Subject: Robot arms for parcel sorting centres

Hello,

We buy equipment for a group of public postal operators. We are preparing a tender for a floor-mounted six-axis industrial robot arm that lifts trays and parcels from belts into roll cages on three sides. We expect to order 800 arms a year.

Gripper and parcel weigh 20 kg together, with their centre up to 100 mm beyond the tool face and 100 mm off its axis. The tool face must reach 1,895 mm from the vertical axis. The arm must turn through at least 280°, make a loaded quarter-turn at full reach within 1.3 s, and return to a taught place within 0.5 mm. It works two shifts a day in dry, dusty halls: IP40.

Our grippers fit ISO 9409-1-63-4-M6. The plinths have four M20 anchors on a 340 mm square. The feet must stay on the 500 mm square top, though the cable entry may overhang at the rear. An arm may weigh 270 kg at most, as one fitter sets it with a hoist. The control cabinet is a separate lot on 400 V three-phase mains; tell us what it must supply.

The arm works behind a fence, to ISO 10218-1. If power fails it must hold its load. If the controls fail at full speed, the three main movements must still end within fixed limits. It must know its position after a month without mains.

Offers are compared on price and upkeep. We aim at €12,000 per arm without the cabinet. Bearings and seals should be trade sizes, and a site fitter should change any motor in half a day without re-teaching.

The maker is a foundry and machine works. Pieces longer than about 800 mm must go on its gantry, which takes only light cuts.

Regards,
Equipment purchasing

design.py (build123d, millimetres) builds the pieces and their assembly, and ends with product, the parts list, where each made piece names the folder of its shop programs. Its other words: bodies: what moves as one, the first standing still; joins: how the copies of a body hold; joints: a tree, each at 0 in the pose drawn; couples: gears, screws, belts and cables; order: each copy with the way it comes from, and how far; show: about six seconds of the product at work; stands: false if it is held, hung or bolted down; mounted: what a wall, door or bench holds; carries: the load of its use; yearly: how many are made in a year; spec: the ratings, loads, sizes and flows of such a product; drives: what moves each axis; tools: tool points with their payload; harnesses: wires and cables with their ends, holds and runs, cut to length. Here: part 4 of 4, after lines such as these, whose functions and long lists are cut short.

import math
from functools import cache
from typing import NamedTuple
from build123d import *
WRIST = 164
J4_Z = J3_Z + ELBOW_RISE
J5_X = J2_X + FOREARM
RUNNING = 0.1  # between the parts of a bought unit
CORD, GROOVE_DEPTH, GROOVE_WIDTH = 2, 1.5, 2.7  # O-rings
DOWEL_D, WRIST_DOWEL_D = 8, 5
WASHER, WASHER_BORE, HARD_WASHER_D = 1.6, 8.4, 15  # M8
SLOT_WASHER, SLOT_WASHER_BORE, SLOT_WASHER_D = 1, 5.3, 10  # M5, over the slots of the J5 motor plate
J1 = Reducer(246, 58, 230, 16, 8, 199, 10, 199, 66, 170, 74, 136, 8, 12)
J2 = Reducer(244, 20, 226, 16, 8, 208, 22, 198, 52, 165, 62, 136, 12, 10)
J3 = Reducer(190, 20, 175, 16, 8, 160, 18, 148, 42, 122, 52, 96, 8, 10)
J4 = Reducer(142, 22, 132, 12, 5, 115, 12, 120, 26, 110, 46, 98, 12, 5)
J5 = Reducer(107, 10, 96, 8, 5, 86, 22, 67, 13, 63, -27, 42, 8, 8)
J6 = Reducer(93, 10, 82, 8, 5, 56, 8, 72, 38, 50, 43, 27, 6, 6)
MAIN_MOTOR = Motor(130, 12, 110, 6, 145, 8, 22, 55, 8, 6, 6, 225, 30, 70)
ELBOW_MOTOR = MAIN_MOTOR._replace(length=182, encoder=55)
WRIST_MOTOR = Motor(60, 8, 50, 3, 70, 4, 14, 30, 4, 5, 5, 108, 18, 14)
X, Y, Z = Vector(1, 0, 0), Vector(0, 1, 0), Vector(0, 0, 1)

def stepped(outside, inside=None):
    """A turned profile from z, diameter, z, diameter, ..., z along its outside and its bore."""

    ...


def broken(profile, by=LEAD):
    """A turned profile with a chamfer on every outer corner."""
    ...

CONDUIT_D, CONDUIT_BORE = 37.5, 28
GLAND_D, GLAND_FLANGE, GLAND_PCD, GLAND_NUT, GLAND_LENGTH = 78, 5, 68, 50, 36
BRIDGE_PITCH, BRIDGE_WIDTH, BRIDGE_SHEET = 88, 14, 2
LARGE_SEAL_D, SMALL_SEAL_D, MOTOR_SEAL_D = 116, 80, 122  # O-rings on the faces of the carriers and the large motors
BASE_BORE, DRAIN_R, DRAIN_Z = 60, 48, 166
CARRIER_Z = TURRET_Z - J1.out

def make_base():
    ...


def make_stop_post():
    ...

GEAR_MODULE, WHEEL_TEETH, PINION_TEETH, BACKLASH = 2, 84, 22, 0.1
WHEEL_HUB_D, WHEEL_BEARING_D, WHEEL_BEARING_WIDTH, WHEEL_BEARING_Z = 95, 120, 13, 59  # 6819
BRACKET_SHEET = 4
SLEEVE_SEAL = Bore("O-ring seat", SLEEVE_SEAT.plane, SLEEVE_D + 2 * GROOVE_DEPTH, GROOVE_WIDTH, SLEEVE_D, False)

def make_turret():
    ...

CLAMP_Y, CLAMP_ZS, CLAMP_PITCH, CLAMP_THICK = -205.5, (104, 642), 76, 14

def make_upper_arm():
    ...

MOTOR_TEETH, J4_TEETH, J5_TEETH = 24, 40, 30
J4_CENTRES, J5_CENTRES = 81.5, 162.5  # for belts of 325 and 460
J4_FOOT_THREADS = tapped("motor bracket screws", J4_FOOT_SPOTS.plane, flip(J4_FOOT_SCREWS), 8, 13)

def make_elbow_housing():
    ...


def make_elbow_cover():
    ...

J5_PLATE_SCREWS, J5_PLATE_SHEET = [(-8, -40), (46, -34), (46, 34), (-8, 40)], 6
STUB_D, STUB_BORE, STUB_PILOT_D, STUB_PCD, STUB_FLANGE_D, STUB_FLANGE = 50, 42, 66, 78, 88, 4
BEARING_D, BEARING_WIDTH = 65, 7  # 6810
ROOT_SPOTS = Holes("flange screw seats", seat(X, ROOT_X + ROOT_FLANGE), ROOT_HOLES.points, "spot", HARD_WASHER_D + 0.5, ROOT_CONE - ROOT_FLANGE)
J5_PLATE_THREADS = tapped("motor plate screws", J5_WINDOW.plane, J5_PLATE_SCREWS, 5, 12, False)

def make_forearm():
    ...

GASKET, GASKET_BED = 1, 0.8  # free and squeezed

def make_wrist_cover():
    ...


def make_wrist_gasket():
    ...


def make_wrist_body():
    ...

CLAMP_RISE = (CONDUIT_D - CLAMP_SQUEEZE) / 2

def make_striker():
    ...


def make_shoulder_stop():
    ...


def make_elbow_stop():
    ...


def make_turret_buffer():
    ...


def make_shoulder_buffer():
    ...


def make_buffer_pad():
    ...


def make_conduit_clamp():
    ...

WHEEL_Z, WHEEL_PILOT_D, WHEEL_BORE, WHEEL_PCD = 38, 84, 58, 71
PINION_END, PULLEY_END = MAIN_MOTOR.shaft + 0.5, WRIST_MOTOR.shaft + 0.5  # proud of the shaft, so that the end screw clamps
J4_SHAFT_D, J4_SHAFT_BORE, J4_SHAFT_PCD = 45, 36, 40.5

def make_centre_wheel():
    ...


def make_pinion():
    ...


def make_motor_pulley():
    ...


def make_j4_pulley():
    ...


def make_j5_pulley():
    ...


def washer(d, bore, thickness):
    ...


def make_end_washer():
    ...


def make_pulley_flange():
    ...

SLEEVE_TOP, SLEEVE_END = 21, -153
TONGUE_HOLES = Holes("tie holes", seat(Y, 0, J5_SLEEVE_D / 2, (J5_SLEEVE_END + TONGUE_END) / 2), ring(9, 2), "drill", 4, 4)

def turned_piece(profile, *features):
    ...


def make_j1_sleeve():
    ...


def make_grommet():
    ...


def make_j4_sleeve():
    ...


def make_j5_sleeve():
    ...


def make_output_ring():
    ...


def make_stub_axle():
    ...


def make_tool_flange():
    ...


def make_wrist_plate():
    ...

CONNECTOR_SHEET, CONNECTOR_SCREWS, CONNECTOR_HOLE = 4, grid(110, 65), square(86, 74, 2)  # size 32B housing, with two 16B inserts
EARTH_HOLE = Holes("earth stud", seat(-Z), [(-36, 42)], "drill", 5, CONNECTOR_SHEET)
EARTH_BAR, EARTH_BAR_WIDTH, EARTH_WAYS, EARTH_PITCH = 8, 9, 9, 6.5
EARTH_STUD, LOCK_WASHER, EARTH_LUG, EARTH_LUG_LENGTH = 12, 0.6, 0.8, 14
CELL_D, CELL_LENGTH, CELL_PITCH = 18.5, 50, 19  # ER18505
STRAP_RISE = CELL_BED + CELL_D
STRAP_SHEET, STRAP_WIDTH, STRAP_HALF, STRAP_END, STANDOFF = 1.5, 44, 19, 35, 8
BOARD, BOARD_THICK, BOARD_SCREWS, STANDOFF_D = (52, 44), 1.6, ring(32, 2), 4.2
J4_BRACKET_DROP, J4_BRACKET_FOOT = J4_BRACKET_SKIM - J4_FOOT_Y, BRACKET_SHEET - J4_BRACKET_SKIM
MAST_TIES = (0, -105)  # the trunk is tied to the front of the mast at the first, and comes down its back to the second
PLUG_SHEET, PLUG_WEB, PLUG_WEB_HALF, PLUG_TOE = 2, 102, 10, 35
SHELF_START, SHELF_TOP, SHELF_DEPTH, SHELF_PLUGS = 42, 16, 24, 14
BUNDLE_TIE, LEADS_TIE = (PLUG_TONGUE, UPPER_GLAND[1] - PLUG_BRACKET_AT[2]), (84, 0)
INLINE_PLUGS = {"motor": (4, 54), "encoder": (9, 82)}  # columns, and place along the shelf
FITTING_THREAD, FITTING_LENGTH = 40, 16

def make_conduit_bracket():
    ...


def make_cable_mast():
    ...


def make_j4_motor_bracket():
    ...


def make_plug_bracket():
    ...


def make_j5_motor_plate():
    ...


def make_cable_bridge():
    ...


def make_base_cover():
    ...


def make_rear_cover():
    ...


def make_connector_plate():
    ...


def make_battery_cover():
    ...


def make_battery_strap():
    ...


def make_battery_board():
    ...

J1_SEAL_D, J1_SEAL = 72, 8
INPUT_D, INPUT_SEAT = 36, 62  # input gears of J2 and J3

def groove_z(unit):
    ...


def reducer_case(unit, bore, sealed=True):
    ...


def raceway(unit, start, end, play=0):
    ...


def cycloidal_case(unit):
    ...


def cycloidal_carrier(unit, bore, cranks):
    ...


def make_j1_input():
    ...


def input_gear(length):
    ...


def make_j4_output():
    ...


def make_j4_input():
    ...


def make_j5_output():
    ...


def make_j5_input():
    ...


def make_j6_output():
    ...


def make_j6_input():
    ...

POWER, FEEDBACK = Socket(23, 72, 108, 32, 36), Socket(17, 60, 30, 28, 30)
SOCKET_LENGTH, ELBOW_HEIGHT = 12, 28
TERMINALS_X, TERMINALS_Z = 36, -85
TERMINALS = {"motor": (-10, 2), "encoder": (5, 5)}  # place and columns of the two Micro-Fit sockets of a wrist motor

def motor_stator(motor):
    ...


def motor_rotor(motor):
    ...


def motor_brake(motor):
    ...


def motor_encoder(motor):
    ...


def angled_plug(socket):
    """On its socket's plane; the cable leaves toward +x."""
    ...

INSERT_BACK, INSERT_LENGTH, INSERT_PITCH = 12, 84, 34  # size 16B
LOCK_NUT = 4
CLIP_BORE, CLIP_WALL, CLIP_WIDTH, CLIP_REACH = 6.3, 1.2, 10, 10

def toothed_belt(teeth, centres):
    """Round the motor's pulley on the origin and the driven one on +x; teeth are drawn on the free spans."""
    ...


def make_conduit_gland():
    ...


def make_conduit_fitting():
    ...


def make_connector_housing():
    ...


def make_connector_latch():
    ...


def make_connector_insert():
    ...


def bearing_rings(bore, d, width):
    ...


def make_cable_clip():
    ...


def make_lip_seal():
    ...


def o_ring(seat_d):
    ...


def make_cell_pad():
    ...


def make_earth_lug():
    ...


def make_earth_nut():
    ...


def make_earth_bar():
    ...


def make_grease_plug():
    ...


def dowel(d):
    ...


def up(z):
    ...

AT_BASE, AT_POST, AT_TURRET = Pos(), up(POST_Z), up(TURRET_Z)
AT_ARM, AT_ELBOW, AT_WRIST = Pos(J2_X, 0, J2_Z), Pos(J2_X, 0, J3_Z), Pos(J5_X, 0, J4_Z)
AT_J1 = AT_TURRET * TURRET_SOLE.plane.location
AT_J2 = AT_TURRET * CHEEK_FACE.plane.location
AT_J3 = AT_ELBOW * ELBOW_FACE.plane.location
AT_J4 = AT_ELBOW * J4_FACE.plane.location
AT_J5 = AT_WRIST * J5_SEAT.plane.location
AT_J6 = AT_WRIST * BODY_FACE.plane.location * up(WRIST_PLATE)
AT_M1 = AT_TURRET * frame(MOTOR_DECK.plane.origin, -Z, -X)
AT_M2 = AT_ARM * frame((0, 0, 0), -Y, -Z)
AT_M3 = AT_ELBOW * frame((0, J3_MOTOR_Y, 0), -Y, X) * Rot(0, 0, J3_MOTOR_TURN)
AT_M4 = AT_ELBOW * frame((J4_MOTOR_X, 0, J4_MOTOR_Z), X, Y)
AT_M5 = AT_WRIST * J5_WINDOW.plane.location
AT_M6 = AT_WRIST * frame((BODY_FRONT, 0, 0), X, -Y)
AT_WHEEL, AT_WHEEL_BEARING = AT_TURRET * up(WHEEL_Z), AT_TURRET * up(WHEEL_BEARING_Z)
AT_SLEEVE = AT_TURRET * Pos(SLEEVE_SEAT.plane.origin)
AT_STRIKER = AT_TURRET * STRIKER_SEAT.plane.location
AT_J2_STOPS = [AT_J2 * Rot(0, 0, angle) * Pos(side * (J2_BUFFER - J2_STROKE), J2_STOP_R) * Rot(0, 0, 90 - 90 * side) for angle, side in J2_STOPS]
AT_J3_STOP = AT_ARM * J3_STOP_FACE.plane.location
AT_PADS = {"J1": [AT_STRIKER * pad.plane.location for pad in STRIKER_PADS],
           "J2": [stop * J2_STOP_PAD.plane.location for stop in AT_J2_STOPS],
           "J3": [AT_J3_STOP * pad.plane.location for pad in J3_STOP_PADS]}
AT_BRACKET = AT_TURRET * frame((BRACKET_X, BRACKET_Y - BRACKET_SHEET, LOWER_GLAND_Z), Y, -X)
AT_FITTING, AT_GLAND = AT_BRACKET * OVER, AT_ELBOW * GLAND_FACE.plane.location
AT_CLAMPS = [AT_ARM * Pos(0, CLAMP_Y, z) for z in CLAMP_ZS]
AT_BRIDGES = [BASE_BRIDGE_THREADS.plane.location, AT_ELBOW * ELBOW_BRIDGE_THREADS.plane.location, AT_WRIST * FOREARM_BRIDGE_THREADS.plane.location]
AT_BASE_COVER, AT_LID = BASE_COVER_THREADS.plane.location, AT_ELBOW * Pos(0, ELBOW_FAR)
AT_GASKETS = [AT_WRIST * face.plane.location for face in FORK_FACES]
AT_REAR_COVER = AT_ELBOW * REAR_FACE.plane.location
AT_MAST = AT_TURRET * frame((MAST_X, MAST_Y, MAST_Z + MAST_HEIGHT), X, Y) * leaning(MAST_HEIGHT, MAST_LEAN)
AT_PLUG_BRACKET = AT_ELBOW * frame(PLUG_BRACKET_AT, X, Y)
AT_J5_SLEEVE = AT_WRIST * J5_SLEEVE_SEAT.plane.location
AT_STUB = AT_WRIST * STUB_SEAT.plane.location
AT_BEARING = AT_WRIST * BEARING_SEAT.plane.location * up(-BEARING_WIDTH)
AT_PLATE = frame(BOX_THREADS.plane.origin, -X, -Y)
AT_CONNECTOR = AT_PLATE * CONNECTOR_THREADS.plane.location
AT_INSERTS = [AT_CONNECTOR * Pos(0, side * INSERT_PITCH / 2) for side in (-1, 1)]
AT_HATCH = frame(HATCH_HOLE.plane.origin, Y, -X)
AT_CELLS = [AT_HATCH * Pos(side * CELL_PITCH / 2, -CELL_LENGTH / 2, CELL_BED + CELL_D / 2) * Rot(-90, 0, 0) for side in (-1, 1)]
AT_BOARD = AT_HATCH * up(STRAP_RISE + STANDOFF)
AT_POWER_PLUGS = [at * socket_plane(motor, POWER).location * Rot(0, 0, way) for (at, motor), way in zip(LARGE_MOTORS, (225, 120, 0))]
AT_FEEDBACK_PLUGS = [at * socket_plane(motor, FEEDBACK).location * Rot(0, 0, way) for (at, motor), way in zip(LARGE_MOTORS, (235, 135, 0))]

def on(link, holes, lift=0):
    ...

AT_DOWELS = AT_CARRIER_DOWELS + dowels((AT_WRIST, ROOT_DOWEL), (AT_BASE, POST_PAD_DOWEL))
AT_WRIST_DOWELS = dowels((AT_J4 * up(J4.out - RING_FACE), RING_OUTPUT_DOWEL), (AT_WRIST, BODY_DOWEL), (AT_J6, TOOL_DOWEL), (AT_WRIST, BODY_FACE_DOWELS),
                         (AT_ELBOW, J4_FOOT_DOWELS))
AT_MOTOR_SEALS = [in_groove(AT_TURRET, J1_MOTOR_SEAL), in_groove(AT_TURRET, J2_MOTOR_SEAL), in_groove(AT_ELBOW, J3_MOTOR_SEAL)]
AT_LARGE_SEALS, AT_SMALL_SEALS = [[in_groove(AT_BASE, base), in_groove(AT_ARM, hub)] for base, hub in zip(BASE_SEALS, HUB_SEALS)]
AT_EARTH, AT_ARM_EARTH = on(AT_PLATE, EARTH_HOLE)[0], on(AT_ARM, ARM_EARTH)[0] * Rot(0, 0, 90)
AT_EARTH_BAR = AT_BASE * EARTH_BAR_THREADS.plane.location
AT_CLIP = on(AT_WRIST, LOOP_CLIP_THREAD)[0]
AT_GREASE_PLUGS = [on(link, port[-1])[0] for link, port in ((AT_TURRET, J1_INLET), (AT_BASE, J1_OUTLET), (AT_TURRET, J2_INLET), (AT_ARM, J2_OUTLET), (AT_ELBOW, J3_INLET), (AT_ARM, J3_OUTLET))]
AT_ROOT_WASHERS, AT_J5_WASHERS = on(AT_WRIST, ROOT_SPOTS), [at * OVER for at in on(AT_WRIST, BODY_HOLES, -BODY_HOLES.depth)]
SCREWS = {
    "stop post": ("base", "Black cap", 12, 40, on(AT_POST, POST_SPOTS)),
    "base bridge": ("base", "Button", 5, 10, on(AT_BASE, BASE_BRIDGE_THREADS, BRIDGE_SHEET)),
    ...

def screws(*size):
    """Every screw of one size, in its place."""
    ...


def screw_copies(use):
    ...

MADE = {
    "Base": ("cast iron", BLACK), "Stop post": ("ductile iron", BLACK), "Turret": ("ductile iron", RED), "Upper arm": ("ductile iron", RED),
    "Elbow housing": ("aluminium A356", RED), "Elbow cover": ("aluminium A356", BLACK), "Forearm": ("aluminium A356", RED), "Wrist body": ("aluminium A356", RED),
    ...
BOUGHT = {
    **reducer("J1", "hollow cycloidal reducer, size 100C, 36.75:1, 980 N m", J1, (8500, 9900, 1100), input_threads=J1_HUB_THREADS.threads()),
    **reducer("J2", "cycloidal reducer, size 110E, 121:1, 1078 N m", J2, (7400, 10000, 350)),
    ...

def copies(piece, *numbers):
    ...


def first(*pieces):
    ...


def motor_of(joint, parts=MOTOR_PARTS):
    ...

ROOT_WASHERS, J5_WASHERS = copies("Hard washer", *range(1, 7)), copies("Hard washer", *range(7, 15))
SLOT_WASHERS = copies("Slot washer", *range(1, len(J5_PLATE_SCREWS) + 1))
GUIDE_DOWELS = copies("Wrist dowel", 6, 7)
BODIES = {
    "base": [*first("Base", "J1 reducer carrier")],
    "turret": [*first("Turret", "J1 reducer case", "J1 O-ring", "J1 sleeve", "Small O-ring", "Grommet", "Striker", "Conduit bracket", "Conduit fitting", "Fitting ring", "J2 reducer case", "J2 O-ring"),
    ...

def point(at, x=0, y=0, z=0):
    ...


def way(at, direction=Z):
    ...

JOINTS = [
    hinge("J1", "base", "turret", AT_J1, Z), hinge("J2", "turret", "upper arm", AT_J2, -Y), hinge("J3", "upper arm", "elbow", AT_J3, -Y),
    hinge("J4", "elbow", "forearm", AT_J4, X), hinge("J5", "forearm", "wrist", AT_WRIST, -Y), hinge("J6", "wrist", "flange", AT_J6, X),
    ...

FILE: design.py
# The J4 reducer turns its ring and holds its flexspline, which makes its 50:1 into 51:1
COUPLES = [
    *[{"follows": f"{joint} {shaft}", "drive": joint, "ratio": ratio, "between": first(f"{joint} reducer input", f"{joint} reducer {output}"), "unit": True}
      for joint, shaft, ratio, output in (("J1", "input", -36.75, "carrier"), ("J2", "rotor", 121, "carrier"), ("J3", "rotor", -121, "carrier"),
                                          ("J4", "input", 51, "output"), ("J5", "input", -80, "output"), ("J6", "rotor", -80, "output"))],
    {"follows": "J1 rotor", "drive": "J1 input", "ratio": -WHEEL_TEETH / PINION_TEETH, "between": first("Pinion", "Centre wheel")},
    {"follows": "J4 rotor", "drive": "J4 input", "between": ["Motor pulley-1", "J4 pulley-1"], "belt": "J4 belt-1"},
    {"follows": "J5 rotor", "drive": "J5 input", "between": ["Motor pulley-2", "J5 pulley-1"], "belt": "J5 belt-1"},
]
# Torque at the joint is the lesser of the reducer's rating and motor torque x ratio x efficiency (0.8 cycloidal, 0.7 strain wave)
DRIVES = [{"joint": joint, "by": motor_of(joint)[:2], "rated": rated, "peak": peak, "speed": speed, "brake": True} for joint, rated, peak, speed in (
    ("J1", 980, 2450, 110), ("J2", 1078, 2695, 140), ("J3", 412, 1029, 134), ("J4", 75, 225, 273), ("J5", 82, 178, 240), ("J6", 44, 96, 375))]


# ---------------------------------------------------------------- Order of assembly
def put(what, direction=None, travel=60):
    step = {"put": [what] if isinstance(what, str) else what}
    return {**step, "from": list(direction), "travel": travel} if direction is not None else step


def drive(use, travel=0):
    """The steps that drive one set of screws, one for each direction."""
    *_, length, seats = SCREWS[use]
    sides = {}
    for copy, at in zip(screw_copies(use), seats):
        sides.setdefault(tuple(way(at)), []).append(copy)
    return [put(names, side, length + 10 + travel) for side, names in sides.items()]


def unit(name, steps, direction, travel):
    """Built aside, then brought in as one."""
    return [{"group": name, "steps": steps}, put(f"@{name}", direction, travel)]


def stretch(copy):
    return {"put": [copy], "in_place": "opened"}


def pads(joint, piece):
    return [*[put(f"{piece}-{n}", way(at), 15) for n, at in enumerate(AT_PADS[joint], 1)], *drive(f"{joint} pads", 35)]


def large_motor(n, at, gear):
    return [put(motor_of(f"J{n}")), *[put(copy, way(at)) for copy in gear], put([f"Power plug-{n}", f"Feedback plug-{n}"], way(at, X), 20)]


def belt_motor(joint, n, at, mount):
    """The endless belt hangs on the motor's pulley before the flange closes it, and goes in with the motor."""
    return [put(motor_of(joint)), put(mount, way(at), 90), *drive(f"{joint} motor"),
            *[put(copy, way(at)) for copy in (f"Motor pulley-{n}", f"{joint} belt-1", f"Pulley flange-{n}")], *drive(f"{joint} motor pulley")]


def beside_forearm(names):
    return [{"put": [copy], "path": [[75, 0, 0], [0, u, v]]} for copy, (u, v) in zip(names, ROOT_SPOTS.points)]


def cycloidal(n):
    return unit(f"J{n} reducer", [put(first(f"J{n} reducer case", f"J{n} reducer carrier")), stretch(f"J{n} O-ring-1"), put(f"Dowel-{n}", -Y)], -Y, 120)


# Plugs, inserts and the earth lugs come on the harness, and the conduit clamps are tightened last; here each goes in with the piece that carries it
ORDER = [
    put("Base-1"), put("Dowel-5", Z), put("Stop post-1", Z), *drive("stop post"), put("Cable bridge-1", -Z, 100), *drive("base bridge"),
    put(first("Large carrier O-ring", "Small carrier O-ring"), Z), put("Grease plug-2", Y, 15), put("Earth bar-1", -X), *drive("earth bar"),
    *unit("turret", [
        put("Turret-1"), put("Small O-ring-1", -Z, 90), put("J1 sleeve-1", -Z, 110), *drive("J1 sleeve"),
        *unit("J1 reducer", [put(first("J1 reducer case", "J1 reducer carrier", "J1 reducer input")), put("Centre wheel-1", Z), *drive("wheel"),
                             put(first("Wheel bearing inner ring", "Wheel bearing outer ring"), Z), stretch("J1 O-ring-1"), put("Lip seal-1", -Z), put("Dowel-1", -Z)], -Z, 150),
        *drive("J1 case"), put("Striker-1", -Z, 90), *drive("striker"), *drive("striker gauge"), *pads("J1", "Turret buffer")], Z, 100),
    *drive("J1 carrier"),
    put("Grommet-1", Z, 25), put("Cable mast-1", Z), *drive("cable mast"), put("Motor O-ring-1", Z), put("Motor O-ring-2", Y),
    *unit("J1 motor", [*large_motor(1, AT_M1, first("Pinion", "End washer")), *drive("pinion")], Z, 120), *drive("J1 motor"),
    *cycloidal(2), *drive("J2 case"),
    *unit("J2 motor", [*large_motor(2, AT_M2, ["J2 reducer input-1"]), *drive("J2 input", 45)], Y, 160), *drive("J2 motor"),
    put("Grease plug-1", Z, 15), put("Grease plug-3", Y, 15),
    *unit("conduit bracket", [put("Conduit bracket-1"), put("Conduit fitting-1", -Y), put("Fitting ring-1", Y), *drive("bracket clip")], -Y, 80), *drive("conduit bracket"),
    put(copies("Shoulder stop", 1, 2), -Y, 80), *drive("J2 stops"), *pads("J2", "Shoulder buffer"),
    *unit("upper arm", [
        put("Upper arm-1"),
        {"put": ["Conduit clamp-2"], "turn": {"at": point(AT_CLAMPS[1], z=CLAMP_THICK / 2), "axis": list(X), "angle": 40}, "path": [[0, 14, 20], [0, 0, 40], [0, -120, 0]]}, *drive("upper clamp"),
        {"put": ["Conduit clamp-1"], "path": [[0, 0, -70], [0, -120, 0]]}, *drive("lower clamp"),
        *drive("rims"), put("Elbow stop-1", Y), *drive("J3 stop"), *pads("J3", "Buffer pad"),
        put(["Large carrier O-ring-2", "Small carrier O-ring-2"], Y), put(copies("Grease plug", 4, 6), -Y, 15)], -Y, 120),
    *drive("J2 carrier"),
    *unit("elbow", [
        put("Elbow housing-1"), put(GUIDE_DOWELS, Y, 130), put("Motor O-ring-3", Y, 110),
        {"group": "J4 motor", "steps": belt_motor("J4", 1, AT_M4, "J4 motor bracket-1")},
        {"put": ["@J4 motor"], "path": [[0, 22, 0], [0, 0, -28], [0, 17, 0], [-8, 0, 0], [0, 120, 0]]}, put(copies("Washer", 1, 2), Y, 20), *drive("J4 bracket"),
        *unit("J4 reducer", [put(first("J4 reducer case", "J4 reducer output", "J4 reducer input")), put("J4 pulley-1", -X), *drive("J4 pulley")], X, 80), *drive("J4 case"),
        *drive("sight hole"), put("Cable bridge-2", Y, 100), *drive("elbow bridge"),
        {"put": ["Plug bracket-1"], "path": [[0, 3, 0], [5, 0, 0], [0, 130, 0]]}, *drive("plug bracket"),
        *cycloidal(3), *drive("J3 case"), put("Grease plug-5", -X, 15),
        *unit("J3 motor", [*large_motor(3, AT_M3, ["J3 reducer input-1"]), *drive("J3 input", 25)], Y, 200), *drive("J3 motor"),
        put("Conduit gland-1", -Y), *drive("gland"), put("Gland ring-1", -Y),
        put("Wrist dowel-1", X), put("Output ring-1", X), *drive("output ring"), put("Dowel-4", X), put("J4 sleeve-1", X, 140), *drive("J4 sleeve")], Y, 120),
    *drive("J3 carrier"), put("Earth lock washer-2", -Y), put("Earth lug-2", -Y), *drive("arm earth"),
    *unit("forearm", [
        put("Forearm-1"), put("Wrist body-1", X, 150),
        *unit("J5 reducer", [put(first("J5 reducer case", "J5 reducer output", "J5 reducer input")), put("Wrist dowel-2", -Y)], Y, 60), *drive("J5 case"),
        put(J5_WASHERS, -Y, 130), *drive("J5 output", 110),
        put("J5 sleeve-1", -Y), put(first("Bearing inner ring", "Bearing outer ring"), -Y), put("Stub axle-1", -Y), *drive("stub axle"),
        put("J5 pulley-1", Y), *unit("J5 motor", belt_motor("J5", 2, AT_M5, "J5 motor plate-1"), Y, 140), put(SLOT_WASHERS, Y, 30), *drive("J5 plate"),
        put("Pulley flange-3", Y), *drive("J5 pulley"), put(copies("Wrist dowel", 4, 5), X),
        *unit("J6 drive", [put(motor_of("J6")), put("J6 reducer input-1", X), *drive("J6 input"), put("Small O-ring-2", X), put("Wrist plate-1", X), *drive("J6 motor"),
                           *unit("J6 reducer", [put(first("J6 reducer case", "J6 reducer output")), stretch("J6 O-ring-1")], X, 60), *drive("J6 case")], X, 130),
        *drive("wrist plate"), put("Wrist dowel-3", X), put("Tool flange-1", X), *drive("tool flange", 10), put("Cable bridge-3", -Y), *drive("forearm bridge"),
        put("Cable clip-1", -Y), *drive("cable clip")], X, 60),
    *beside_forearm(ROOT_WASHERS), *beside_forearm(screw_copies("forearm")),
    *unit("connector", [put("Connector plate-1"), put(["Connector housing-1", *copies("Connector latch", 1, 2)], -X),
                        put("Connector insert-1", -X), put("Connector insert-2", -X), *drive("connector"),
                        put("Earth stud-1", -X), put("Earth lock washer-1", X), put("Earth lug-1", X), put("Earth nut-1", X)], -X, 60),
    *drive("connector plate"),
    *unit("battery", [put("Battery cover-1"), put("Cell pad-1", Y), put(copies("Cell", 1, 2), Y),
                      *unit("strap", [put("Battery strap-1"), put(copies("Standoff", 1, 2), -Y)], Y, 40), *drive("strap"), put("Battery board-1", Y), *drive("board")], -Y, 60),
    *drive("battery cover"),
    put("Base cover-1", -Z, 20), *drive("base cover"),  # on the assembly stand
    put("Elbow cover-1", Y, 110), *drive("elbow cover"), put("Rear cover-1", -X, 40), *drive("rear cover"),
    *[put(f"Wrist {piece}-{n}", way(at)) for n, at in enumerate(AT_GASKETS, 1) for piece in ("gasket", "cover")], *drive("wrist covers", 10),
]


# ---------------------------------------------------------------- Wiring but for the conduit
# The cabinet is a unit of its own: it holds six servo channels, the 230 V transformer of the three for the wrist, the 24 V supply and the two-channel stop circuit, which
# takes torque off all motors and drops the brakes. The mains breaker and each channel's overcurrent trip are there too. Its two cables meet the arm at the base's connector.
#   Three phases, from servo channel n: motor n on insert 1, pins 3n-2 to 3n; J1, J2 400 V 7.5 A, J3 400 V 4 A, J4 to J6 230 V 2.6 A, three times that for 3 s
#   24 V, from the brake output of channel n: brake n on insert 1, pins 2n+27 and 2n+28; J1 to J3 0.9 A, J4 to J6 0.3 A; a wrist motor's brake is on its signal plug
#   5 V 0.15 A, the serial pair and the screen, which is earthed there, from the encoder input of channel n: encoder n on insert 2, pins 5n-4 to 5n
#   3.6 V, under 1 mA, from either cell through a diode and the fuse of the battery board: the turn counter of encoder n on its long header, pins 2n-1 and 2n
#   Earth: the leading PE contact of insert 1, which bonds the housing, to the earth bar; from there a wire each to the stud in the connector plate, the upper arm and the six motors, which earth their links
# An encoder's three pairs lie in one screen, which has a pin of its own in every plug. Every single wire beside the phases is insulated for 600 V.
# The forearm's harness parts from the arm's behind the elbow's rear cover, so that the J4 belt or the forearm can be changed alone.
PHASES = {"J1": ("1.5 mm2 flex", 7.5), "J2": ("1.5 mm2 flex", 7.5), "J3": ("0.75 mm2 flex", 4), **dict.fromkeys(("J4", "J5", "J6"), ("0.5 mm2 PTFE flex", 2.6))}
ENCODER_CORES = (("5V", "red", 0.15), ("0V", "black", 0.15), ("SD+", "blue", 0.01), ("SD-", "white", 0.01), ("screen", "drain", 0), ("VBAT", "brown", 0.001), ("GND", "grey", 0.001))
M23_MOTOR, M23_BRAKE = (1, 2, 6, 3), (4, 5)  # 5+PE insert: the third place is the leading earth contact
TRUNK_R, BRANCH_R, LEADS_R, WRIST_BUNDLE_R = 11, 9, 5, 4
WIRED_AFTER = screw_copies("forearm")[-1]  # every cover is still off, and so is the connector plate


def pins(end, start, count):
    return [(end, start + k) for k in range(count)]


def wires(starts, ends, *cores):
    return [[net, "{}.{}".format(*start), "{}.{}".format(*end), wire, amps] for start, end, (net, wire, amps) in zip(starts, ends, cores)]


def motor_pins(n):
    """U, V, W, PE and the brake's two, at motor n."""
    return [(f"motor{n}", pin) for pin in M23_MOTOR + M23_BRAKE] if n <= 3 else pins(f"motor{n}", 1, 4) + pins(f"encoder{n}", 9, 2)


def inline_pins(n):
    """The same, in the plug pairs of the elbow."""
    return pins("wrist_motors", 4 * (n - 5) + 1, 4) + pins("wrist_encoders", 9 * (n - 5) + 8, 2)


def base_pins(n):
    """The same, in the base."""
    return pins("power", 3 * n - 2, 3) + [("earth_bar", n)] + pins("power", 2 * n + 27, 2)


def motor_wires(n, starts, ends):
    size, amps = PHASES[f"J{n}"]
    brake = 0.9 if n <= 3 else 0.3
    return wires(starts, ends, (f"M{n} U", f"{size} 600 V brown", amps), (f"M{n} V", f"{size} 600 V black", amps), (f"M{n} W", f"{size} 600 V grey", amps),
                 ("PE", f"{size} 600 V green-yellow", 0), (f"M{n} BK+", "0.34 mm2 PTFE flex 600 V orange", brake), (f"M{n} BK-", "0.34 mm2 PTFE flex 600 V blue", brake))


def encoder_cable(n, start, end, kind, d):
    """start and end are a plug and its first pin."""
    return {"kind": kind, "d": d, "from": start[0], "to": end[0],
            "cores": [[f"E{n} {net}", str(start[1] + k), str(end[1] + k), colour, amps] for k, (net, colour, amps) in enumerate(ENCODER_CORES)]}


def encoder_tails(n):
    """In the box the jacket ends: two pairs and the drain wire go on to the connector, the third pair to the battery board."""
    cores = [(f"E{n} {net}" + f">{net}" * (net in ("VBAT", "GND")), f"AWG26 PTFE 600 V {colour.replace('drain', 'green')}", amps) for net, colour, amps in ENCODER_CORES]
    return wires(pins(*stripped(n), len(cores)), pins("signal", 5 * n - 4, 5) + pins("battery", 2 * n - 1, 2), *cores)


def stripped(n):
    return "jackets", len(ENCODER_CORES) * (n - 1) + 1


def inline_encoder(n):
    return "wrist_encoders", 9 * (n - 5) + 1


def inline_ends(out, other):
    return {f"wrist_{plug}s": {"on": "Plug bracket-1", "by": f"Micro-Fit 2x{columns}", "at": point(AT_PLUG_BRACKET, place, SHELF_TOP, -SHELF_PLUGS), "out": list(out), "row": list(Y),
                               "mates": f"{other}.wrist_{plug}s"} for plug, (columns, place) in INLINE_PLUGS.items()}


def earth_end(stud, n, at):
    return {"on": stud, "drawn": f"Earth lug-{n}", "by": "ring M5", "at": point(at, -EARTH_LUG_LENGTH, 0, LOCK_WASHER + 2.1), "out": way(at, -X), "row": way(at)}


def motor_ends(*numbers):
    return {f"{plug}{n}": MOTOR_ENDS[f"{plug}{n}"] for plug in ("motor", "encoder") for n in numbers}


def holds(*names):
    return {name: HOLDS[name] for name in names}


def braided(*via):
    return {"via": list(via), "cover": "braid"}


def sleeved(*via):
    """A closed sleeve is the second insulation where wires lie in the open; they lie loose in it, and each twists by itself."""
    return {"via": list(via), "cover": "sleeve"}


def conduit(*via):
    return {"via": list(via), "cover": f"conduit {CONDUIT_BORE}"}


BASE_ENDS = {
    **{name: {"on": "Connector housing-1", "drawn": f"Connector insert-{n}", "by": "heavy-duty 40", "at": point(at, z=-INSERT_BACK), "out": way(at, -Z), "amps": 16, "mm2": 2.5,
              "fitted_in_place": True, "keyed": "one insert has pins, the other sockets"} for n, (name, at) in enumerate(zip(("power", "signal"), AT_INSERTS), 1)},
    "pe_contact": {"on": "Connector insert-1", "by": "ferrule", "at": point(AT_INSERTS[0], INSERT_LENGTH / 2 - 4, 0, -INSERT_BACK), "out": list(X)},
    "earth_bar": {"on": "Earth bar-1", "by": "ferrule", "at": point(AT_EARTH_BAR, 0, -EARTH_BAR_WIDTH / 2, EARTH_BAR / 2), "out": list(Z), "row": list(Y), "pitch": EARTH_PITCH},
    "earth": earth_end("Earth stud-1", 1, AT_EARTH),
    "arm_earth": earth_end(*screw_copies("arm earth"), 2, AT_ARM_EARTH),
    "jackets": {"body": "base", "by": "strip", "at": [-200, 0, 98], "along": list(X)},
    "battery": {"board": "Battery board-1", "ref": "J3"},
}
MOTOR_ENDS = {
    **{f"{name}{n}": {"on": motor_of(f"J{n}", [part])[0], "drawn": f"{plug}-{n}", "by": kind, "at": point(at, socket.outlet, 0, ELBOW_HEIGHT), "out": way(at, X),
                      "fitted_in_place": True, "keyed": "J1's leads are too short to reach the J2 motor; J3's lie in the elbow"}
       for name, part, plug, kind, socket, places in (("motor", "stator", "Power plug", "M23 6", POWER, AT_POWER_PLUGS), ("encoder", "encoder", "Feedback plug", "M17 8", FEEDBACK, AT_FEEDBACK_PLUGS))
       for n, at in enumerate(places, 1)},
    **{f"{name}{n}": {"on": motor_of(f"J{n}")[0], "by": f"Micro-Fit 2x{columns}", "at": point(at, TERMINALS_X, place, TERMINALS_Z), "out": way(at, X), "row": way(at, Y),
                      "keyed": "J5's leads are too short to reach the J6 motor; J4's lie in the elbow", **leaves}
       for name, (place, columns) in TERMINALS.items()
       for n, at, leaves in ((4, AT_M4, {"exit": list(-X)}), (5, AT_M5, {"exit": list(-Y)}), (6, AT_M6, {}))},
}

HOLDS = {
    **{name: {"tie": f"Cable bridge-{n}", "at": point(at, z=BRIDGE_SHEET + r), "along": list(X)}
       for n, (name, at, r) in enumerate(zip(("base", "elbow", "forearm"), AT_BRIDGES, (TRUNK_R, WRIST_BUNDLE_R, WRIST_BUNDLE_R)), 1)},
    "turret": {"tie": "Cable mast-1", "at": point(AT_MAST, 0, MAST_TIES[0], BRACKET_SHEET + TRUNK_R + 1), "along": list(Z)},
    "mast_back": {"tie": "Cable mast-1", "at": point(AT_MAST, 0, MAST_TIES[1], -BRANCH_R), "along": way(AT_MAST, -Y)},
    "tongue": {"tie": "Plug bracket-1", "at": point(AT_PLUG_BRACKET, *BUNDLE_TIE, -BRANCH_R), "along": list(Y)},
    "web": {"tie": "Plug bracket-1", "at": point(AT_PLUG_BRACKET, *LEADS_TIE, PLUG_SHEET + LEADS_R), "along": list(-Z)},
    "loop": {"by": "Cable clip-1", "at": point(AT_CLIP, 0, CLIP_REACH, CLIP_BORE / 2 + CLIP_WALL), "along": list(X)},
    "wrist": {"tie": "J5 sleeve-1", "at": point(AT_J5_SLEEVE * TONGUE_HOLES.plane.location, z=WRIST_BUNDLE_R), "along": way(AT_J5_SLEEVE, X)},
    "fitting": {"by": "Conduit fitting-1", "at": point(AT_FITTING, z=FITTING_LENGTH / 2), "along": list(-Y)},
    **{f"clamp{n}": {"by": f"Conduit clamp-{n}", "at": point(at, y=CLAMP_RISE), "along": list(Z)} for n, at in enumerate(AT_CLAMPS, 1)},
    "gland": {"by": "Conduit gland-1", "at": point(AT_GLAND, z=GLAND_LENGTH / 2), "along": list(Y)},
}
ARM_RUNS = [
    # Service loops: the connector plate comes 100 mm off the box with everything on it connected, which bares the earth bar's screws
    braided("power", 280, [-225, -12, 62], [-195, -30, 38], [-170, 10, 32], [-175, 50, 50], [-175, 25, 75], "base"),
    {**braided("signal", 220, [-252, 10, 110], [-254, 45, 122], [-252, 66, 105], [-236, 66, 88], [-218, 66, 105], [-218, 45, 120], [-222, 10, 108], "jackets"), "dressed": True},
    ["jackets", 95, "base"], ["earth_bar", 150, [-230, 25, 72], "base"],
    ["pe_contact", 200, [-235, -36, 75], [-215, -36, 45], [-240, -40, 28], [-255, -25, 45], [-250, 12, 60], "earth_bar"],
    ["earth_bar", 200, [-235, 45, 65], [-205, 55, 55], [-225, 65, 58], [-262, 64, 55], "earth"],
    braided("battery", 190, [-222, -5, 70], [-235, 40, 85], [-235, 25, 110], "jackets"),  # long enough to change a cell with the cover off and the plug in
    # The trunk runs straight for 430 mm, from the bell to the top of the mast: 360 degrees a metre, where an encoder cable bears 400
    sleeved("base", 575, [-60, 0, 68], [-5, 0, 110], [0, 0, 170], [0, 0, 345], "turret"),
    sleeved("turret", 228, [-40, 30, 590], [-92, 45, 535], "motor1"), sleeved("turret", 182, [-30, 35, 602], [-75, 60, 588], "encoder1"),
    sleeved("turret", 368, [32, 15, 595], [72, 18, 520], [90, 45, 410], "motor2"), sleeved("turret", 440, [36, 22, 603], [80, 25, 520], [85, 80, 420], [105, 135, 400], "encoder2"),
    sleeved("turret", 272, [-38, 0, 598], [-75, -5, 548], [-48, 8, 485], "mast_back"), sleeved("mast_back", 146, [-40, -15, 390], "fitting"),
    conduit("fitting", 412, [20, -175, 378], [90, -212, 388], [150, -208, 432], [170, -188, 505], "clamp1"),
    conduit("clamp1", 544, [170, -208, 870], "clamp2"),
    conduit("clamp2", 350, [170, -188, 1242], [174, -192, 1325], [190, -155, 1385], "gland"),
    ["clamp2", 95, [170, -162, 1180], "arm_earth"],  # it comes out through a slit in the conduit
    # The tie on the tongue takes the bundle's weight and pull before it branches
    braided("gland", 69, "tongue"), braided("tongue", 104, [194, 25, 1385], "web"),
    braided("web", 86, [222, 46, 1318], "motor3"), ["web", 150, [210, 75, 1312], [235, 115, 1318], "encoder3"],
    ["tongue", 90, [188, 20, 1398], "motor4"], ["tongue", 95, [186, 20, 1408], "encoder4"],
    ["tongue", 60, "wrist_motors"], ["tongue", 80, [180, 20, 1395], "wrist_encoders"],
]
FOREARM_RUNS = [
    ["wrist_motors", 98, [200, 6, 1318], "elbow"], ["wrist_encoders", 116, [195, 22, 1314], "elbow"],
    braided("elbow", 615, [330, 0, J4_Z], [450, 0, J4_Z], [700, -10, J4_Z], [770, -35, J4_Z], "forearm"),
    *[["forearm", 88, [872, -50, J4_Z - place], f"{name}5"] for name, (place, _) in TERMINALS.items()],
    # The J6 leads cross J5 in one turn round its axis, which opens and closes like a clock spring
    braided("forearm", 140, "loop"), braided("loop", 260, *[point(AT_WRIST, x, -76, z) for x, z in ((20, 44), (42, 0), (0, -38), (-32, 0))], "wrist"),
    *[["wrist", 80, point(AT_WRIST, 20, -76, 6), point(AT_WRIST, 8, -62, -place), f"{name}6"] for name, (place, _) in TERMINALS.items()],
]
HARNESSES = [
    {"name": "Arm", "after": WIRED_AFTER, "ends": {**BASE_ENDS, **motor_ends(1, 2, 3, 4), **inline_ends(Z, "Forearm")},
     "holds": holds("base", "turret", "mast_back", "fitting", "clamp1", "clamp2", "gland", "tongue", "web"), "runs": ARM_RUNS,
     "cables": [encoder_cable(n, stripped(n), (f"encoder{n}", 1) if n < 5 else inline_encoder(n), "6x0.14 screened robot cable, twisted pairs", 5) for n in range(1, 7)],
     "wires": [["PE", "pe_contact.1", "earth_bar.7", "2.5 mm2 flex green-yellow"], ["PE", "earth_bar.8", "arm_earth.1", "1.5 mm2 flex 600 V green-yellow"],
               ["PE", "earth_bar.9", "earth.1", "2.5 mm2 flex green-yellow"],
               *[wire for n in range(1, 7) for wire in motor_wires(n, base_pins(n), motor_pins(n) if n < 5 else inline_pins(n)) + encoder_tails(n)]]},
    {"name": "Forearm", "after": WIRED_AFTER, "ends": {**motor_ends(5, 6), **inline_ends(-Z, "Arm")}, "holds": holds("elbow", "forearm", "loop", "wrist"), "runs": FOREARM_RUNS,
     "cables": [encoder_cable(n, inline_encoder(n), (f"encoder{n}", 1), "6x0.08 screened robot cable, twisted pairs, FEP", 3.6) for n in (5, 6)],
     "wires": [wire for n in (5, 6) for wire in motor_wires(n, inline_pins(n), motor_pins(n))]},
    *[{"name": f"Cell {n}", "after": "Battery board-1",
       "ends": {"cell": {"on": f"Cell-{n}", "by": "lead", "at": point(at, 0, -5, CELL_LENGTH), "out": way(at), "row": list(X), "pitch": 2},
                "board": {"board": "Battery board-1", "ref": f"J{n}", "keyed": "either cell may take either socket"}},
       "runs": [["cell", 70, point(at, 0, -20, CELL_LENGTH + 12), point(at, 0, -40, CELL_LENGTH), "board"]],
       "wires": [[f"CELL{n}", "cell.1", "board.1", "AWG24 red", 0.001], ["GND", "cell.2", "board.2", "AWG24 black", 0.001]]} for n, at in enumerate(AT_CELLS, 1)],
]

if __name__ == "__main__":
    main_motor, elbow_motor, wrist_motor = [[part(motor) for part in (motor_stator, motor_rotor, motor_brake, motor_encoder)] for motor in (MAIN_MOTOR, ELBOW_MOTOR, WRIST_MOTOR)]
    motor_pulley, shoulder_stop, insert = make_motor_pulley(), make_shoulder_stop(), make_connector_insert()
    bearing, wheel_bearing = bearing_rings(STUB_D, BEARING_D, BEARING_WIDTH), bearing_rings(WHEEL_HUB_D, WHEEL_BEARING_D, WHEEL_BEARING_WIDTH)
    assembly = Compound(children=[
        AT_BASE * make_base(),  # Base-1
        AT_BASE_COVER * make_base_cover(),  # Base cover-1
        AT_POST * make_stop_post(),  # Stop post-1
        AT_PLATE * make_connector_plate(),  # Connector plate-1
        AT_EARTH * up(-CONNECTOR_SHEET) * turned_piece(stepped([0, EARTH_HOLE.d, EARTH_STUD])),  # Earth stud-1
        *[at * washer(10, 5.3, LOCK_WASHER) for at in (AT_EARTH, AT_ARM_EARTH)],  # Earth lock washer
        *[at * up(LOCK_WASHER) * make_earth_lug() for at in (AT_EARTH, AT_ARM_EARTH)],  # Earth lug
        AT_EARTH_BAR * make_earth_bar(),  # Earth bar-1
        AT_EARTH * up(LOCK_WASHER + EARTH_LUG) * make_earth_nut(),  # Earth nut-1
        AT_CONNECTOR * make_connector_housing(),  # Connector housing-1
        *[AT_CONNECTOR * Rot(0, 0, side) * make_connector_latch() for side in (0, 180)],  # Connector latch
        *[at * insert for at in AT_INSERTS],  # Connector insert
        AT_HATCH * make_battery_cover(),  # Battery cover-1
        AT_HATCH * make_cell_pad(),  # Cell pad-1
        AT_HATCH * make_battery_strap(),  # Battery strap-1
        *[at * turned_piece(broken(stepped([0, CELL_D, CELL_LENGTH]))) for at in AT_CELLS],  # Cell
        *[AT_HATCH * Pos(*point, STRAP_RISE) * washer(STANDOFF_D, 3, STANDOFF) for point in BOARD_SCREWS],  # Standoff
        AT_BOARD * make_battery_board(),  # Battery board-1
        *[at * make_cable_bridge() for at in AT_BRIDGES],  # Cable bridge
        AT_J1 * cycloidal_case(J1),  # J1 reducer case-1
        AT_J1 * cycloidal_carrier(J1, [WHEEL_PILOT_D + RUNNING, 12 + RUNNING, WHEEL_BORE, J1.out - J1_SEAL, J1_SEAL_D], DRAIN_R),  # J1 reducer carrier-1
        AT_J1 * make_j1_input(),  # J1 reducer input-1
        up(CARRIER_Z) * make_lip_seal(),  # Lip seal-1
        AT_J1 * up(groove_z(J1)) * o_ring(J1.spigot_d),  # J1 O-ring-1
        AT_WHEEL * make_centre_wheel(),  # Centre wheel-1
        AT_WHEEL_BEARING * wheel_bearing[0],  # Wheel bearing inner ring-1
        AT_WHEEL_BEARING * wheel_bearing[1],  # Wheel bearing outer ring-1
        AT_M1 * make_pinion(),  # Pinion-1
        AT_M1 * up(PINION_END) * make_end_washer(),  # End washer-1
        AT_TURRET * make_turret(),  # Turret-1
        AT_SLEEVE * make_j1_sleeve(),  # J1 sleeve-1
        AT_SLEEVE * up(SLEEVE_TOP) * make_grommet(),  # Grommet-1
        AT_MAST * make_cable_mast(),  # Cable mast-1
        AT_STRIKER * make_striker(),  # Striker-1
        *[at * shoulder_stop for at in AT_J2_STOPS],  # Shoulder stop
        AT_J3_STOP * make_elbow_stop(),  # Elbow stop-1
        *[at * make_turret_buffer() for at in AT_PADS["J1"]],  # Turret buffer
        *[at * make_shoulder_buffer() for at in AT_PADS["J2"]],  # Shoulder buffer
        *[at * make_buffer_pad() for at in AT_PADS["J3"]],  # Buffer pad
        AT_BRACKET * make_conduit_bracket(),  # Conduit bracket-1
        AT_FITTING * make_conduit_fitting(),  # Conduit fitting-1
        AT_BRACKET * up(BRACKET_SHEET) * washer(FITTING_THREAD + 10, FITTING_THREAD, LOCK_NUT),  # Fitting ring-1
        AT_GLAND * make_conduit_gland(),  # Conduit gland-1
        AT_GLAND * up(GLAND_FLANGE) * washer(GLAND_NUT + 10, GLAND_NUT, LOCK_NUT),  # Gland ring-1
        *[at * main_motor[0] for at in (AT_M1, AT_M2)],  # Main motor stator
        *[at * main_motor[1] for at in (AT_M1, AT_M2)],  # Main motor rotor
        *[at * main_motor[2] for at in (AT_M1, AT_M2)],  # Main motor brake
        *[at * main_motor[3] for at in (AT_M1, AT_M2)],  # Main motor encoder
        AT_M3 * elbow_motor[0],  # Elbow motor stator-1
        AT_M3 * elbow_motor[1],  # Elbow motor rotor-1
        AT_M3 * elbow_motor[2],  # Elbow motor brake-1
        AT_M3 * elbow_motor[3],  # Elbow motor encoder-1
        *[at * wrist_motor[0] for at in (AT_M4, AT_M5, AT_M6)],  # Wrist motor stator
        *[at * wrist_motor[1] for at in (AT_M4, AT_M5, AT_M6)],  # Wrist motor rotor
        *[at * wrist_motor[2] for at in (AT_M4, AT_M5, AT_M6)],  # Wrist motor brake
        *[at * wrist_motor[3] for at in (AT_M4, AT_M5, AT_M6)],  # Wrist motor encoder
        *[at * o_ring(MOTOR_SEAL_D - 2 * (CORD - GROOVE_DEPTH)) for at in AT_MOTOR_SEALS],  # Motor O-ring
        *[at * angled_plug(POWER) for at in AT_POWER_PLUGS],  # Power plug
        *[at * angled_plug(FEEDBACK) for at in AT_FEEDBACK_PLUGS],  # Feedback plug
        AT_J2 * cycloidal_case(J2),  # J2 reducer case-1
        AT_J2 * cycloidal_carrier(J2, [INPUT_D + 2, J2.out - 12, LARGE_SEAL_D - 12], 38),  # J2 reducer carrier-1
        AT_M2 * input_gear(114),  # J2 reducer input-1
        AT_J2 * up(groove_z(J2)) * o_ring(J2.spigot_d),  # J2 O-ring-1
        AT_ARM * make_upper_arm(),  # Upper arm-1
        *[at * make_conduit_clamp() for at in AT_CLAMPS],  # Conduit clamp
        AT_J3 * cycloidal_case(J3),  # J3 reducer case-1
        AT_J3 * cycloidal_carrier(J3, [INPUT_D + 2, J3.out - 12, SMALL_SEAL_D - 12], 27),  # J3 reducer carrier-1
        AT_M3 * input_gear(92),  # J3 reducer input-1
        AT_J3 * up(groove_z(J3)) * o_ring(J3.spigot_d),  # J3 O-ring-1
        AT_ELBOW * make_elbow_housing(),  # Elbow housing-1
        AT_LID * make_elbow_cover(),  # Elbow cover-1
        AT_REAR_COVER * make_rear_cover(),  # Rear cover-1
        AT_PLUG_BRACKET * make_plug_bracket(),  # Plug bracket-1
        AT_M4 * Rot(0, 0, -90) * make_j4_motor_bracket(),  # J4 motor bracket-1
        *[at * washer(16, WASHER_BORE, WASHER) for at in on(AT_ELBOW, J4_FOOT_THREADS, J4_BRACKET_FOOT)],  # Washer
        *[at * motor_pulley for at in (AT_M4, AT_M5)],  # Motor pulley
        *[at * up(PULLEY_END) * make_pulley_flange() for at in (AT_M4, AT_M5, AT_J5)],  # Pulley flange
        AT_M4 * Rot(0, 0, -90) * toothed_belt(J4_TEETH, J4_CENTRES),  # J4 belt-1
        AT_J4 * make_j4_pulley(),  # J4 pulley-1
        AT_J4 * reducer_case(J4, [J4_SHAFT_D + RUNNING, -4 - RUNNING, 90, 7, *raceway(J4, 12, 20, RUNNING)], False),  # J4 reducer case-1
        AT_J4 * make_j4_output(),  # J4 reducer output-1
        AT_J4 * make_j4_input(),  # J4 reducer input-1
        AT_J4 * make_output_ring(),  # Output ring-1
        AT_J4 * make_j4_sleeve(),  # J4 sleeve-1
        AT_WRIST * make_forearm(),  # Forearm-1
        *[at * washer(HARD_WASHER_D, WASHER_BORE, WASHER) for at in AT_ROOT_WASHERS + AT_J5_WASHERS],  # Hard washer
        *[at * make_wrist_gasket() for at in AT_GASKETS],  # Wrist gasket
        *[at * up(GASKET_BED) * make_wrist_cover() for at in AT_GASKETS],  # Wrist cover
        AT_M5 * make_j5_motor_plate(),  # J5 motor plate-1
        *[at * washer(SLOT_WASHER_D, SLOT_WASHER_BORE, SLOT_WASHER) for at in on(AT_WRIST, J5_PLATE_THREADS, J5_PLATE_SHEET)],  # Slot washer
        AT_M5 * toothed_belt(J5_TEETH, J5_CENTRES),  # J5 belt-1
        AT_J5 * make_j5_pulley(),  # J5 pulley-1
        AT_J5 * reducer_case(J5, [*raceway(J5, -18, -10, RUNNING), 7, 20 + RUNNING], False),  # J5 reducer case-1
        AT_J5 * make_j5_output(),  # J5 reducer output-1
        AT_J5 * make_j5_input(),  # J5 reducer input-1
        AT_STUB * make_stub_axle(),  # Stub axle-1
        AT_CLIP * make_cable_clip(),  # Cable clip-1
        AT_J5_SLEEVE * make_j5_sleeve(),  # J5 sleeve-1
        AT_BEARING * bearing[0],  # Bearing inner ring-1
        AT_BEARING * bearing[1],  # Bearing outer ring-1
        AT_WRIST * make_wrist_body(),  # Wrist body-1
        AT_J6 * make_wrist_plate(),  # Wrist plate-1
        AT_J6 * reducer_case(J6, [47.5, 0, *raceway(J6, 26, 34, RUNNING)]),  # J6 reducer case-1
        AT_J6 * make_j6_output(),  # J6 reducer output-1
        AT_M6 * make_j6_input(),  # J6 reducer input-1
        AT_J6 * up(groove_z(J6)) * o_ring(J6.spigot_d),  # J6 O-ring-1
        *[at * o_ring(SLEEVE_SEAL.d) for at in (AT_SLEEVE * up(GROOVE_WIDTH / 2), AT_M6 * up(GROOVE_DEPTH / 2))],  # Small O-ring
        AT_J6 * make_tool_flange(),  # Tool flange-1
        *[at * o_ring(LARGE_SEAL_D - 2 * (CORD - GROOVE_DEPTH)) for at in AT_LARGE_SEALS],  # Large carrier O-ring
        *[at * o_ring(SMALL_SEAL_D - 2 * (CORD - GROOVE_DEPTH)) for at in AT_SMALL_SEALS],  # Small carrier O-ring
        *[at * dowel(DOWEL_D) for at in AT_DOWELS],  # Dowel
        *[at * dowel(WRIST_DOWEL_D) for at in AT_WRIST_DOWELS],  # Wrist dowel
        *[at * make_grease_plug() for at in AT_GREASE_PLUGS],  # Grease plug
        *screws("Black cap", 4, 12),  # Black cap screw M4x12
        *screws("Black cap", 5, 16),  # Black cap screw M5x16
        *screws("Black cap", 6, 16),  # Black cap screw M6x16
        *screws("Black cap", 8, 30),  # Black cap screw M8x30
        *screws("Black cap", 8, 35),  # Black cap screw M8x35
        *screws("Black cap", 10, 25),  # Black cap screw M10x25
        *screws("Black cap", 10, 35),  # Black cap screw M10x35
        *screws("Black cap", 12, 40),  # Black cap screw M12x40
        *screws("Button", 3, 5),  # Button screw M3x5
        *screws("Button", 4, 10),  # Button screw M4x10
        *screws("Button", 4, 12),  # Button screw M4x12
        *screws("Button", 5, 6),  # Button screw M5x6
        *screws("Button", 5, 8),  # Button screw M5x8
        *screws("Button", 5, 10),  # Button screw M5x10
        *screws("Button", 6, 8),  # Button screw M6x8
        *screws("Button", 6, 16),  # Button screw M6x16
        *screws("Button", 8, 25),  # Button screw M8x25
        *screws("Button", 8, 35),  # Button screw M8x35
        *screws("Cap", 3, 16),  # Cap screw M3x16
        *screws("Cap", 4, 12),  # Cap screw M4x12
        *screws("Cap", 4, 16),  # Cap screw M4x16
        *screws("Cap", 5, 10),  # Cap screw M5x10
        *screws("Cap", 5, 12),  # Cap screw M5x12
        *screws("Cap", 5, 16),  # Cap screw M5x16
        *screws("Cap", 5, 20),  # Cap screw M5x20
        *screws("Cap", 5, 35),  # Cap screw M5x35
        *screws("Cap", 6, 12),  # Cap screw M6x12
        *screws("Cap", 6, 20),  # Cap screw M6x20
        *screws("Cap", 8, 16),  # Cap screw M8x16
        *screws("Cap", 8, 20),  # Cap screw M8x20
        *screws("Cap", 8, 25),  # Cap screw M8x25
        *screws("Cap", 8, 55),  # Cap screw M8x55
        *screws("Cap", 8, 70),  # Cap screw M8x70
        *screws("Cap", 12, 70),  # Cap screw M12x70
    ])

product = {
    "name": "Six-axis industrial robot arm, 20 kg, 1895 mm",
    "yearly": 800,
    "pieces": {**{name: {"folder": name.lower().replace(" ", "_"), "material": material, "finish": finish} for name, (material, finish) in MADE.items()}, **BOUGHT},
    "bodies": {body: pieces + [copy for use in SCREWS if SCREWS[use][0] == body for copy in screw_copies(use)] for body, pieces in BODIES.items()},
    "joins": [
        *[[f"Dowel-{n}", f"J{n} reducer carrier-1", "press"] for n in (1, 2, 3)], ["Dowel-4", "Output ring-1", "press"], ["Dowel-5", "Base-1", "press"],
        *[[f"Wrist dowel-{n}", f"J{n + 3} reducer output-1", "press"] for n in (1, 2, 3)], *[[copy, "Wrist body-1", "press"] for copy in (*copies("Wrist dowel", 4, 5), "J5 sleeve-1")],
        *[[copy, "Elbow housing-1", "press"] for copy in GUIDE_DOWELS],
        ["Lip seal-1", "J1 reducer carrier-1", "press"],  # dowels (m6) and seal are sold oversize, and drawn at their nominal size
        ["Earth stud-1", "Connector plate-1", "press"], *[[f"Standoff-{n}", "Battery strap-1", "press"] for n in (1, 2)],  # self-clinching, drawn without their heads
        ["Bearing outer ring-1", "Wrist body-1", "press"], ["Wheel bearing inner ring-1", "Centre wheel-1", "press"],
        ["Grommet-1", "J1 sleeve-1", "press"], ["Cell pad-1", "Battery cover-1", "glue"],
    ],
    "joints": JOINTS,
    "couples": COUPLES,
    "drives": DRIVES,
    "tools": [{"on": "Tool flange-1", "at": [J5_X + WRIST, 0, J4_Z], "payload_kg": 20}],
    "order": ORDER,
    "harnesses": HARNESSES,
    "show": [
        {"move": {"J1": -70, "J2": -40, "J3": -15, "J5": -35}, "seconds": 1.2},
        {"move": {"J1": -70, "J2": -5, "J3": 10, "J5": -95}, "seconds": 0.8},
        {"move": {"J1": 20, "J2": 10, "J3": 15, "J4": 90, "J5": -60, "J6": 120}, "seconds": 1.3},
        {"move": {"J1": 90, "J2": -45, "J3": 5, "J4": 0, "J5": -50, "J6": 270}, "seconds": 1.3},
        {"move": {"J1": 0, "J2": 0, "J3": 0, "J4": 0, "J5": 0, "J6": 0}, "seconds": 1.4},
    ],
    "carries": [{"on": ["Tool flange-1"], "newtons": 200}],
    "stands": False,  # it is anchored with four M20, inside a guarded cell
    "mounted": ["Base-1"],
    "spec": {"grams": 230000, "volts": 400, "ip": 40, "mates": [["Tool flange-1", "PCD 63"]]},
}
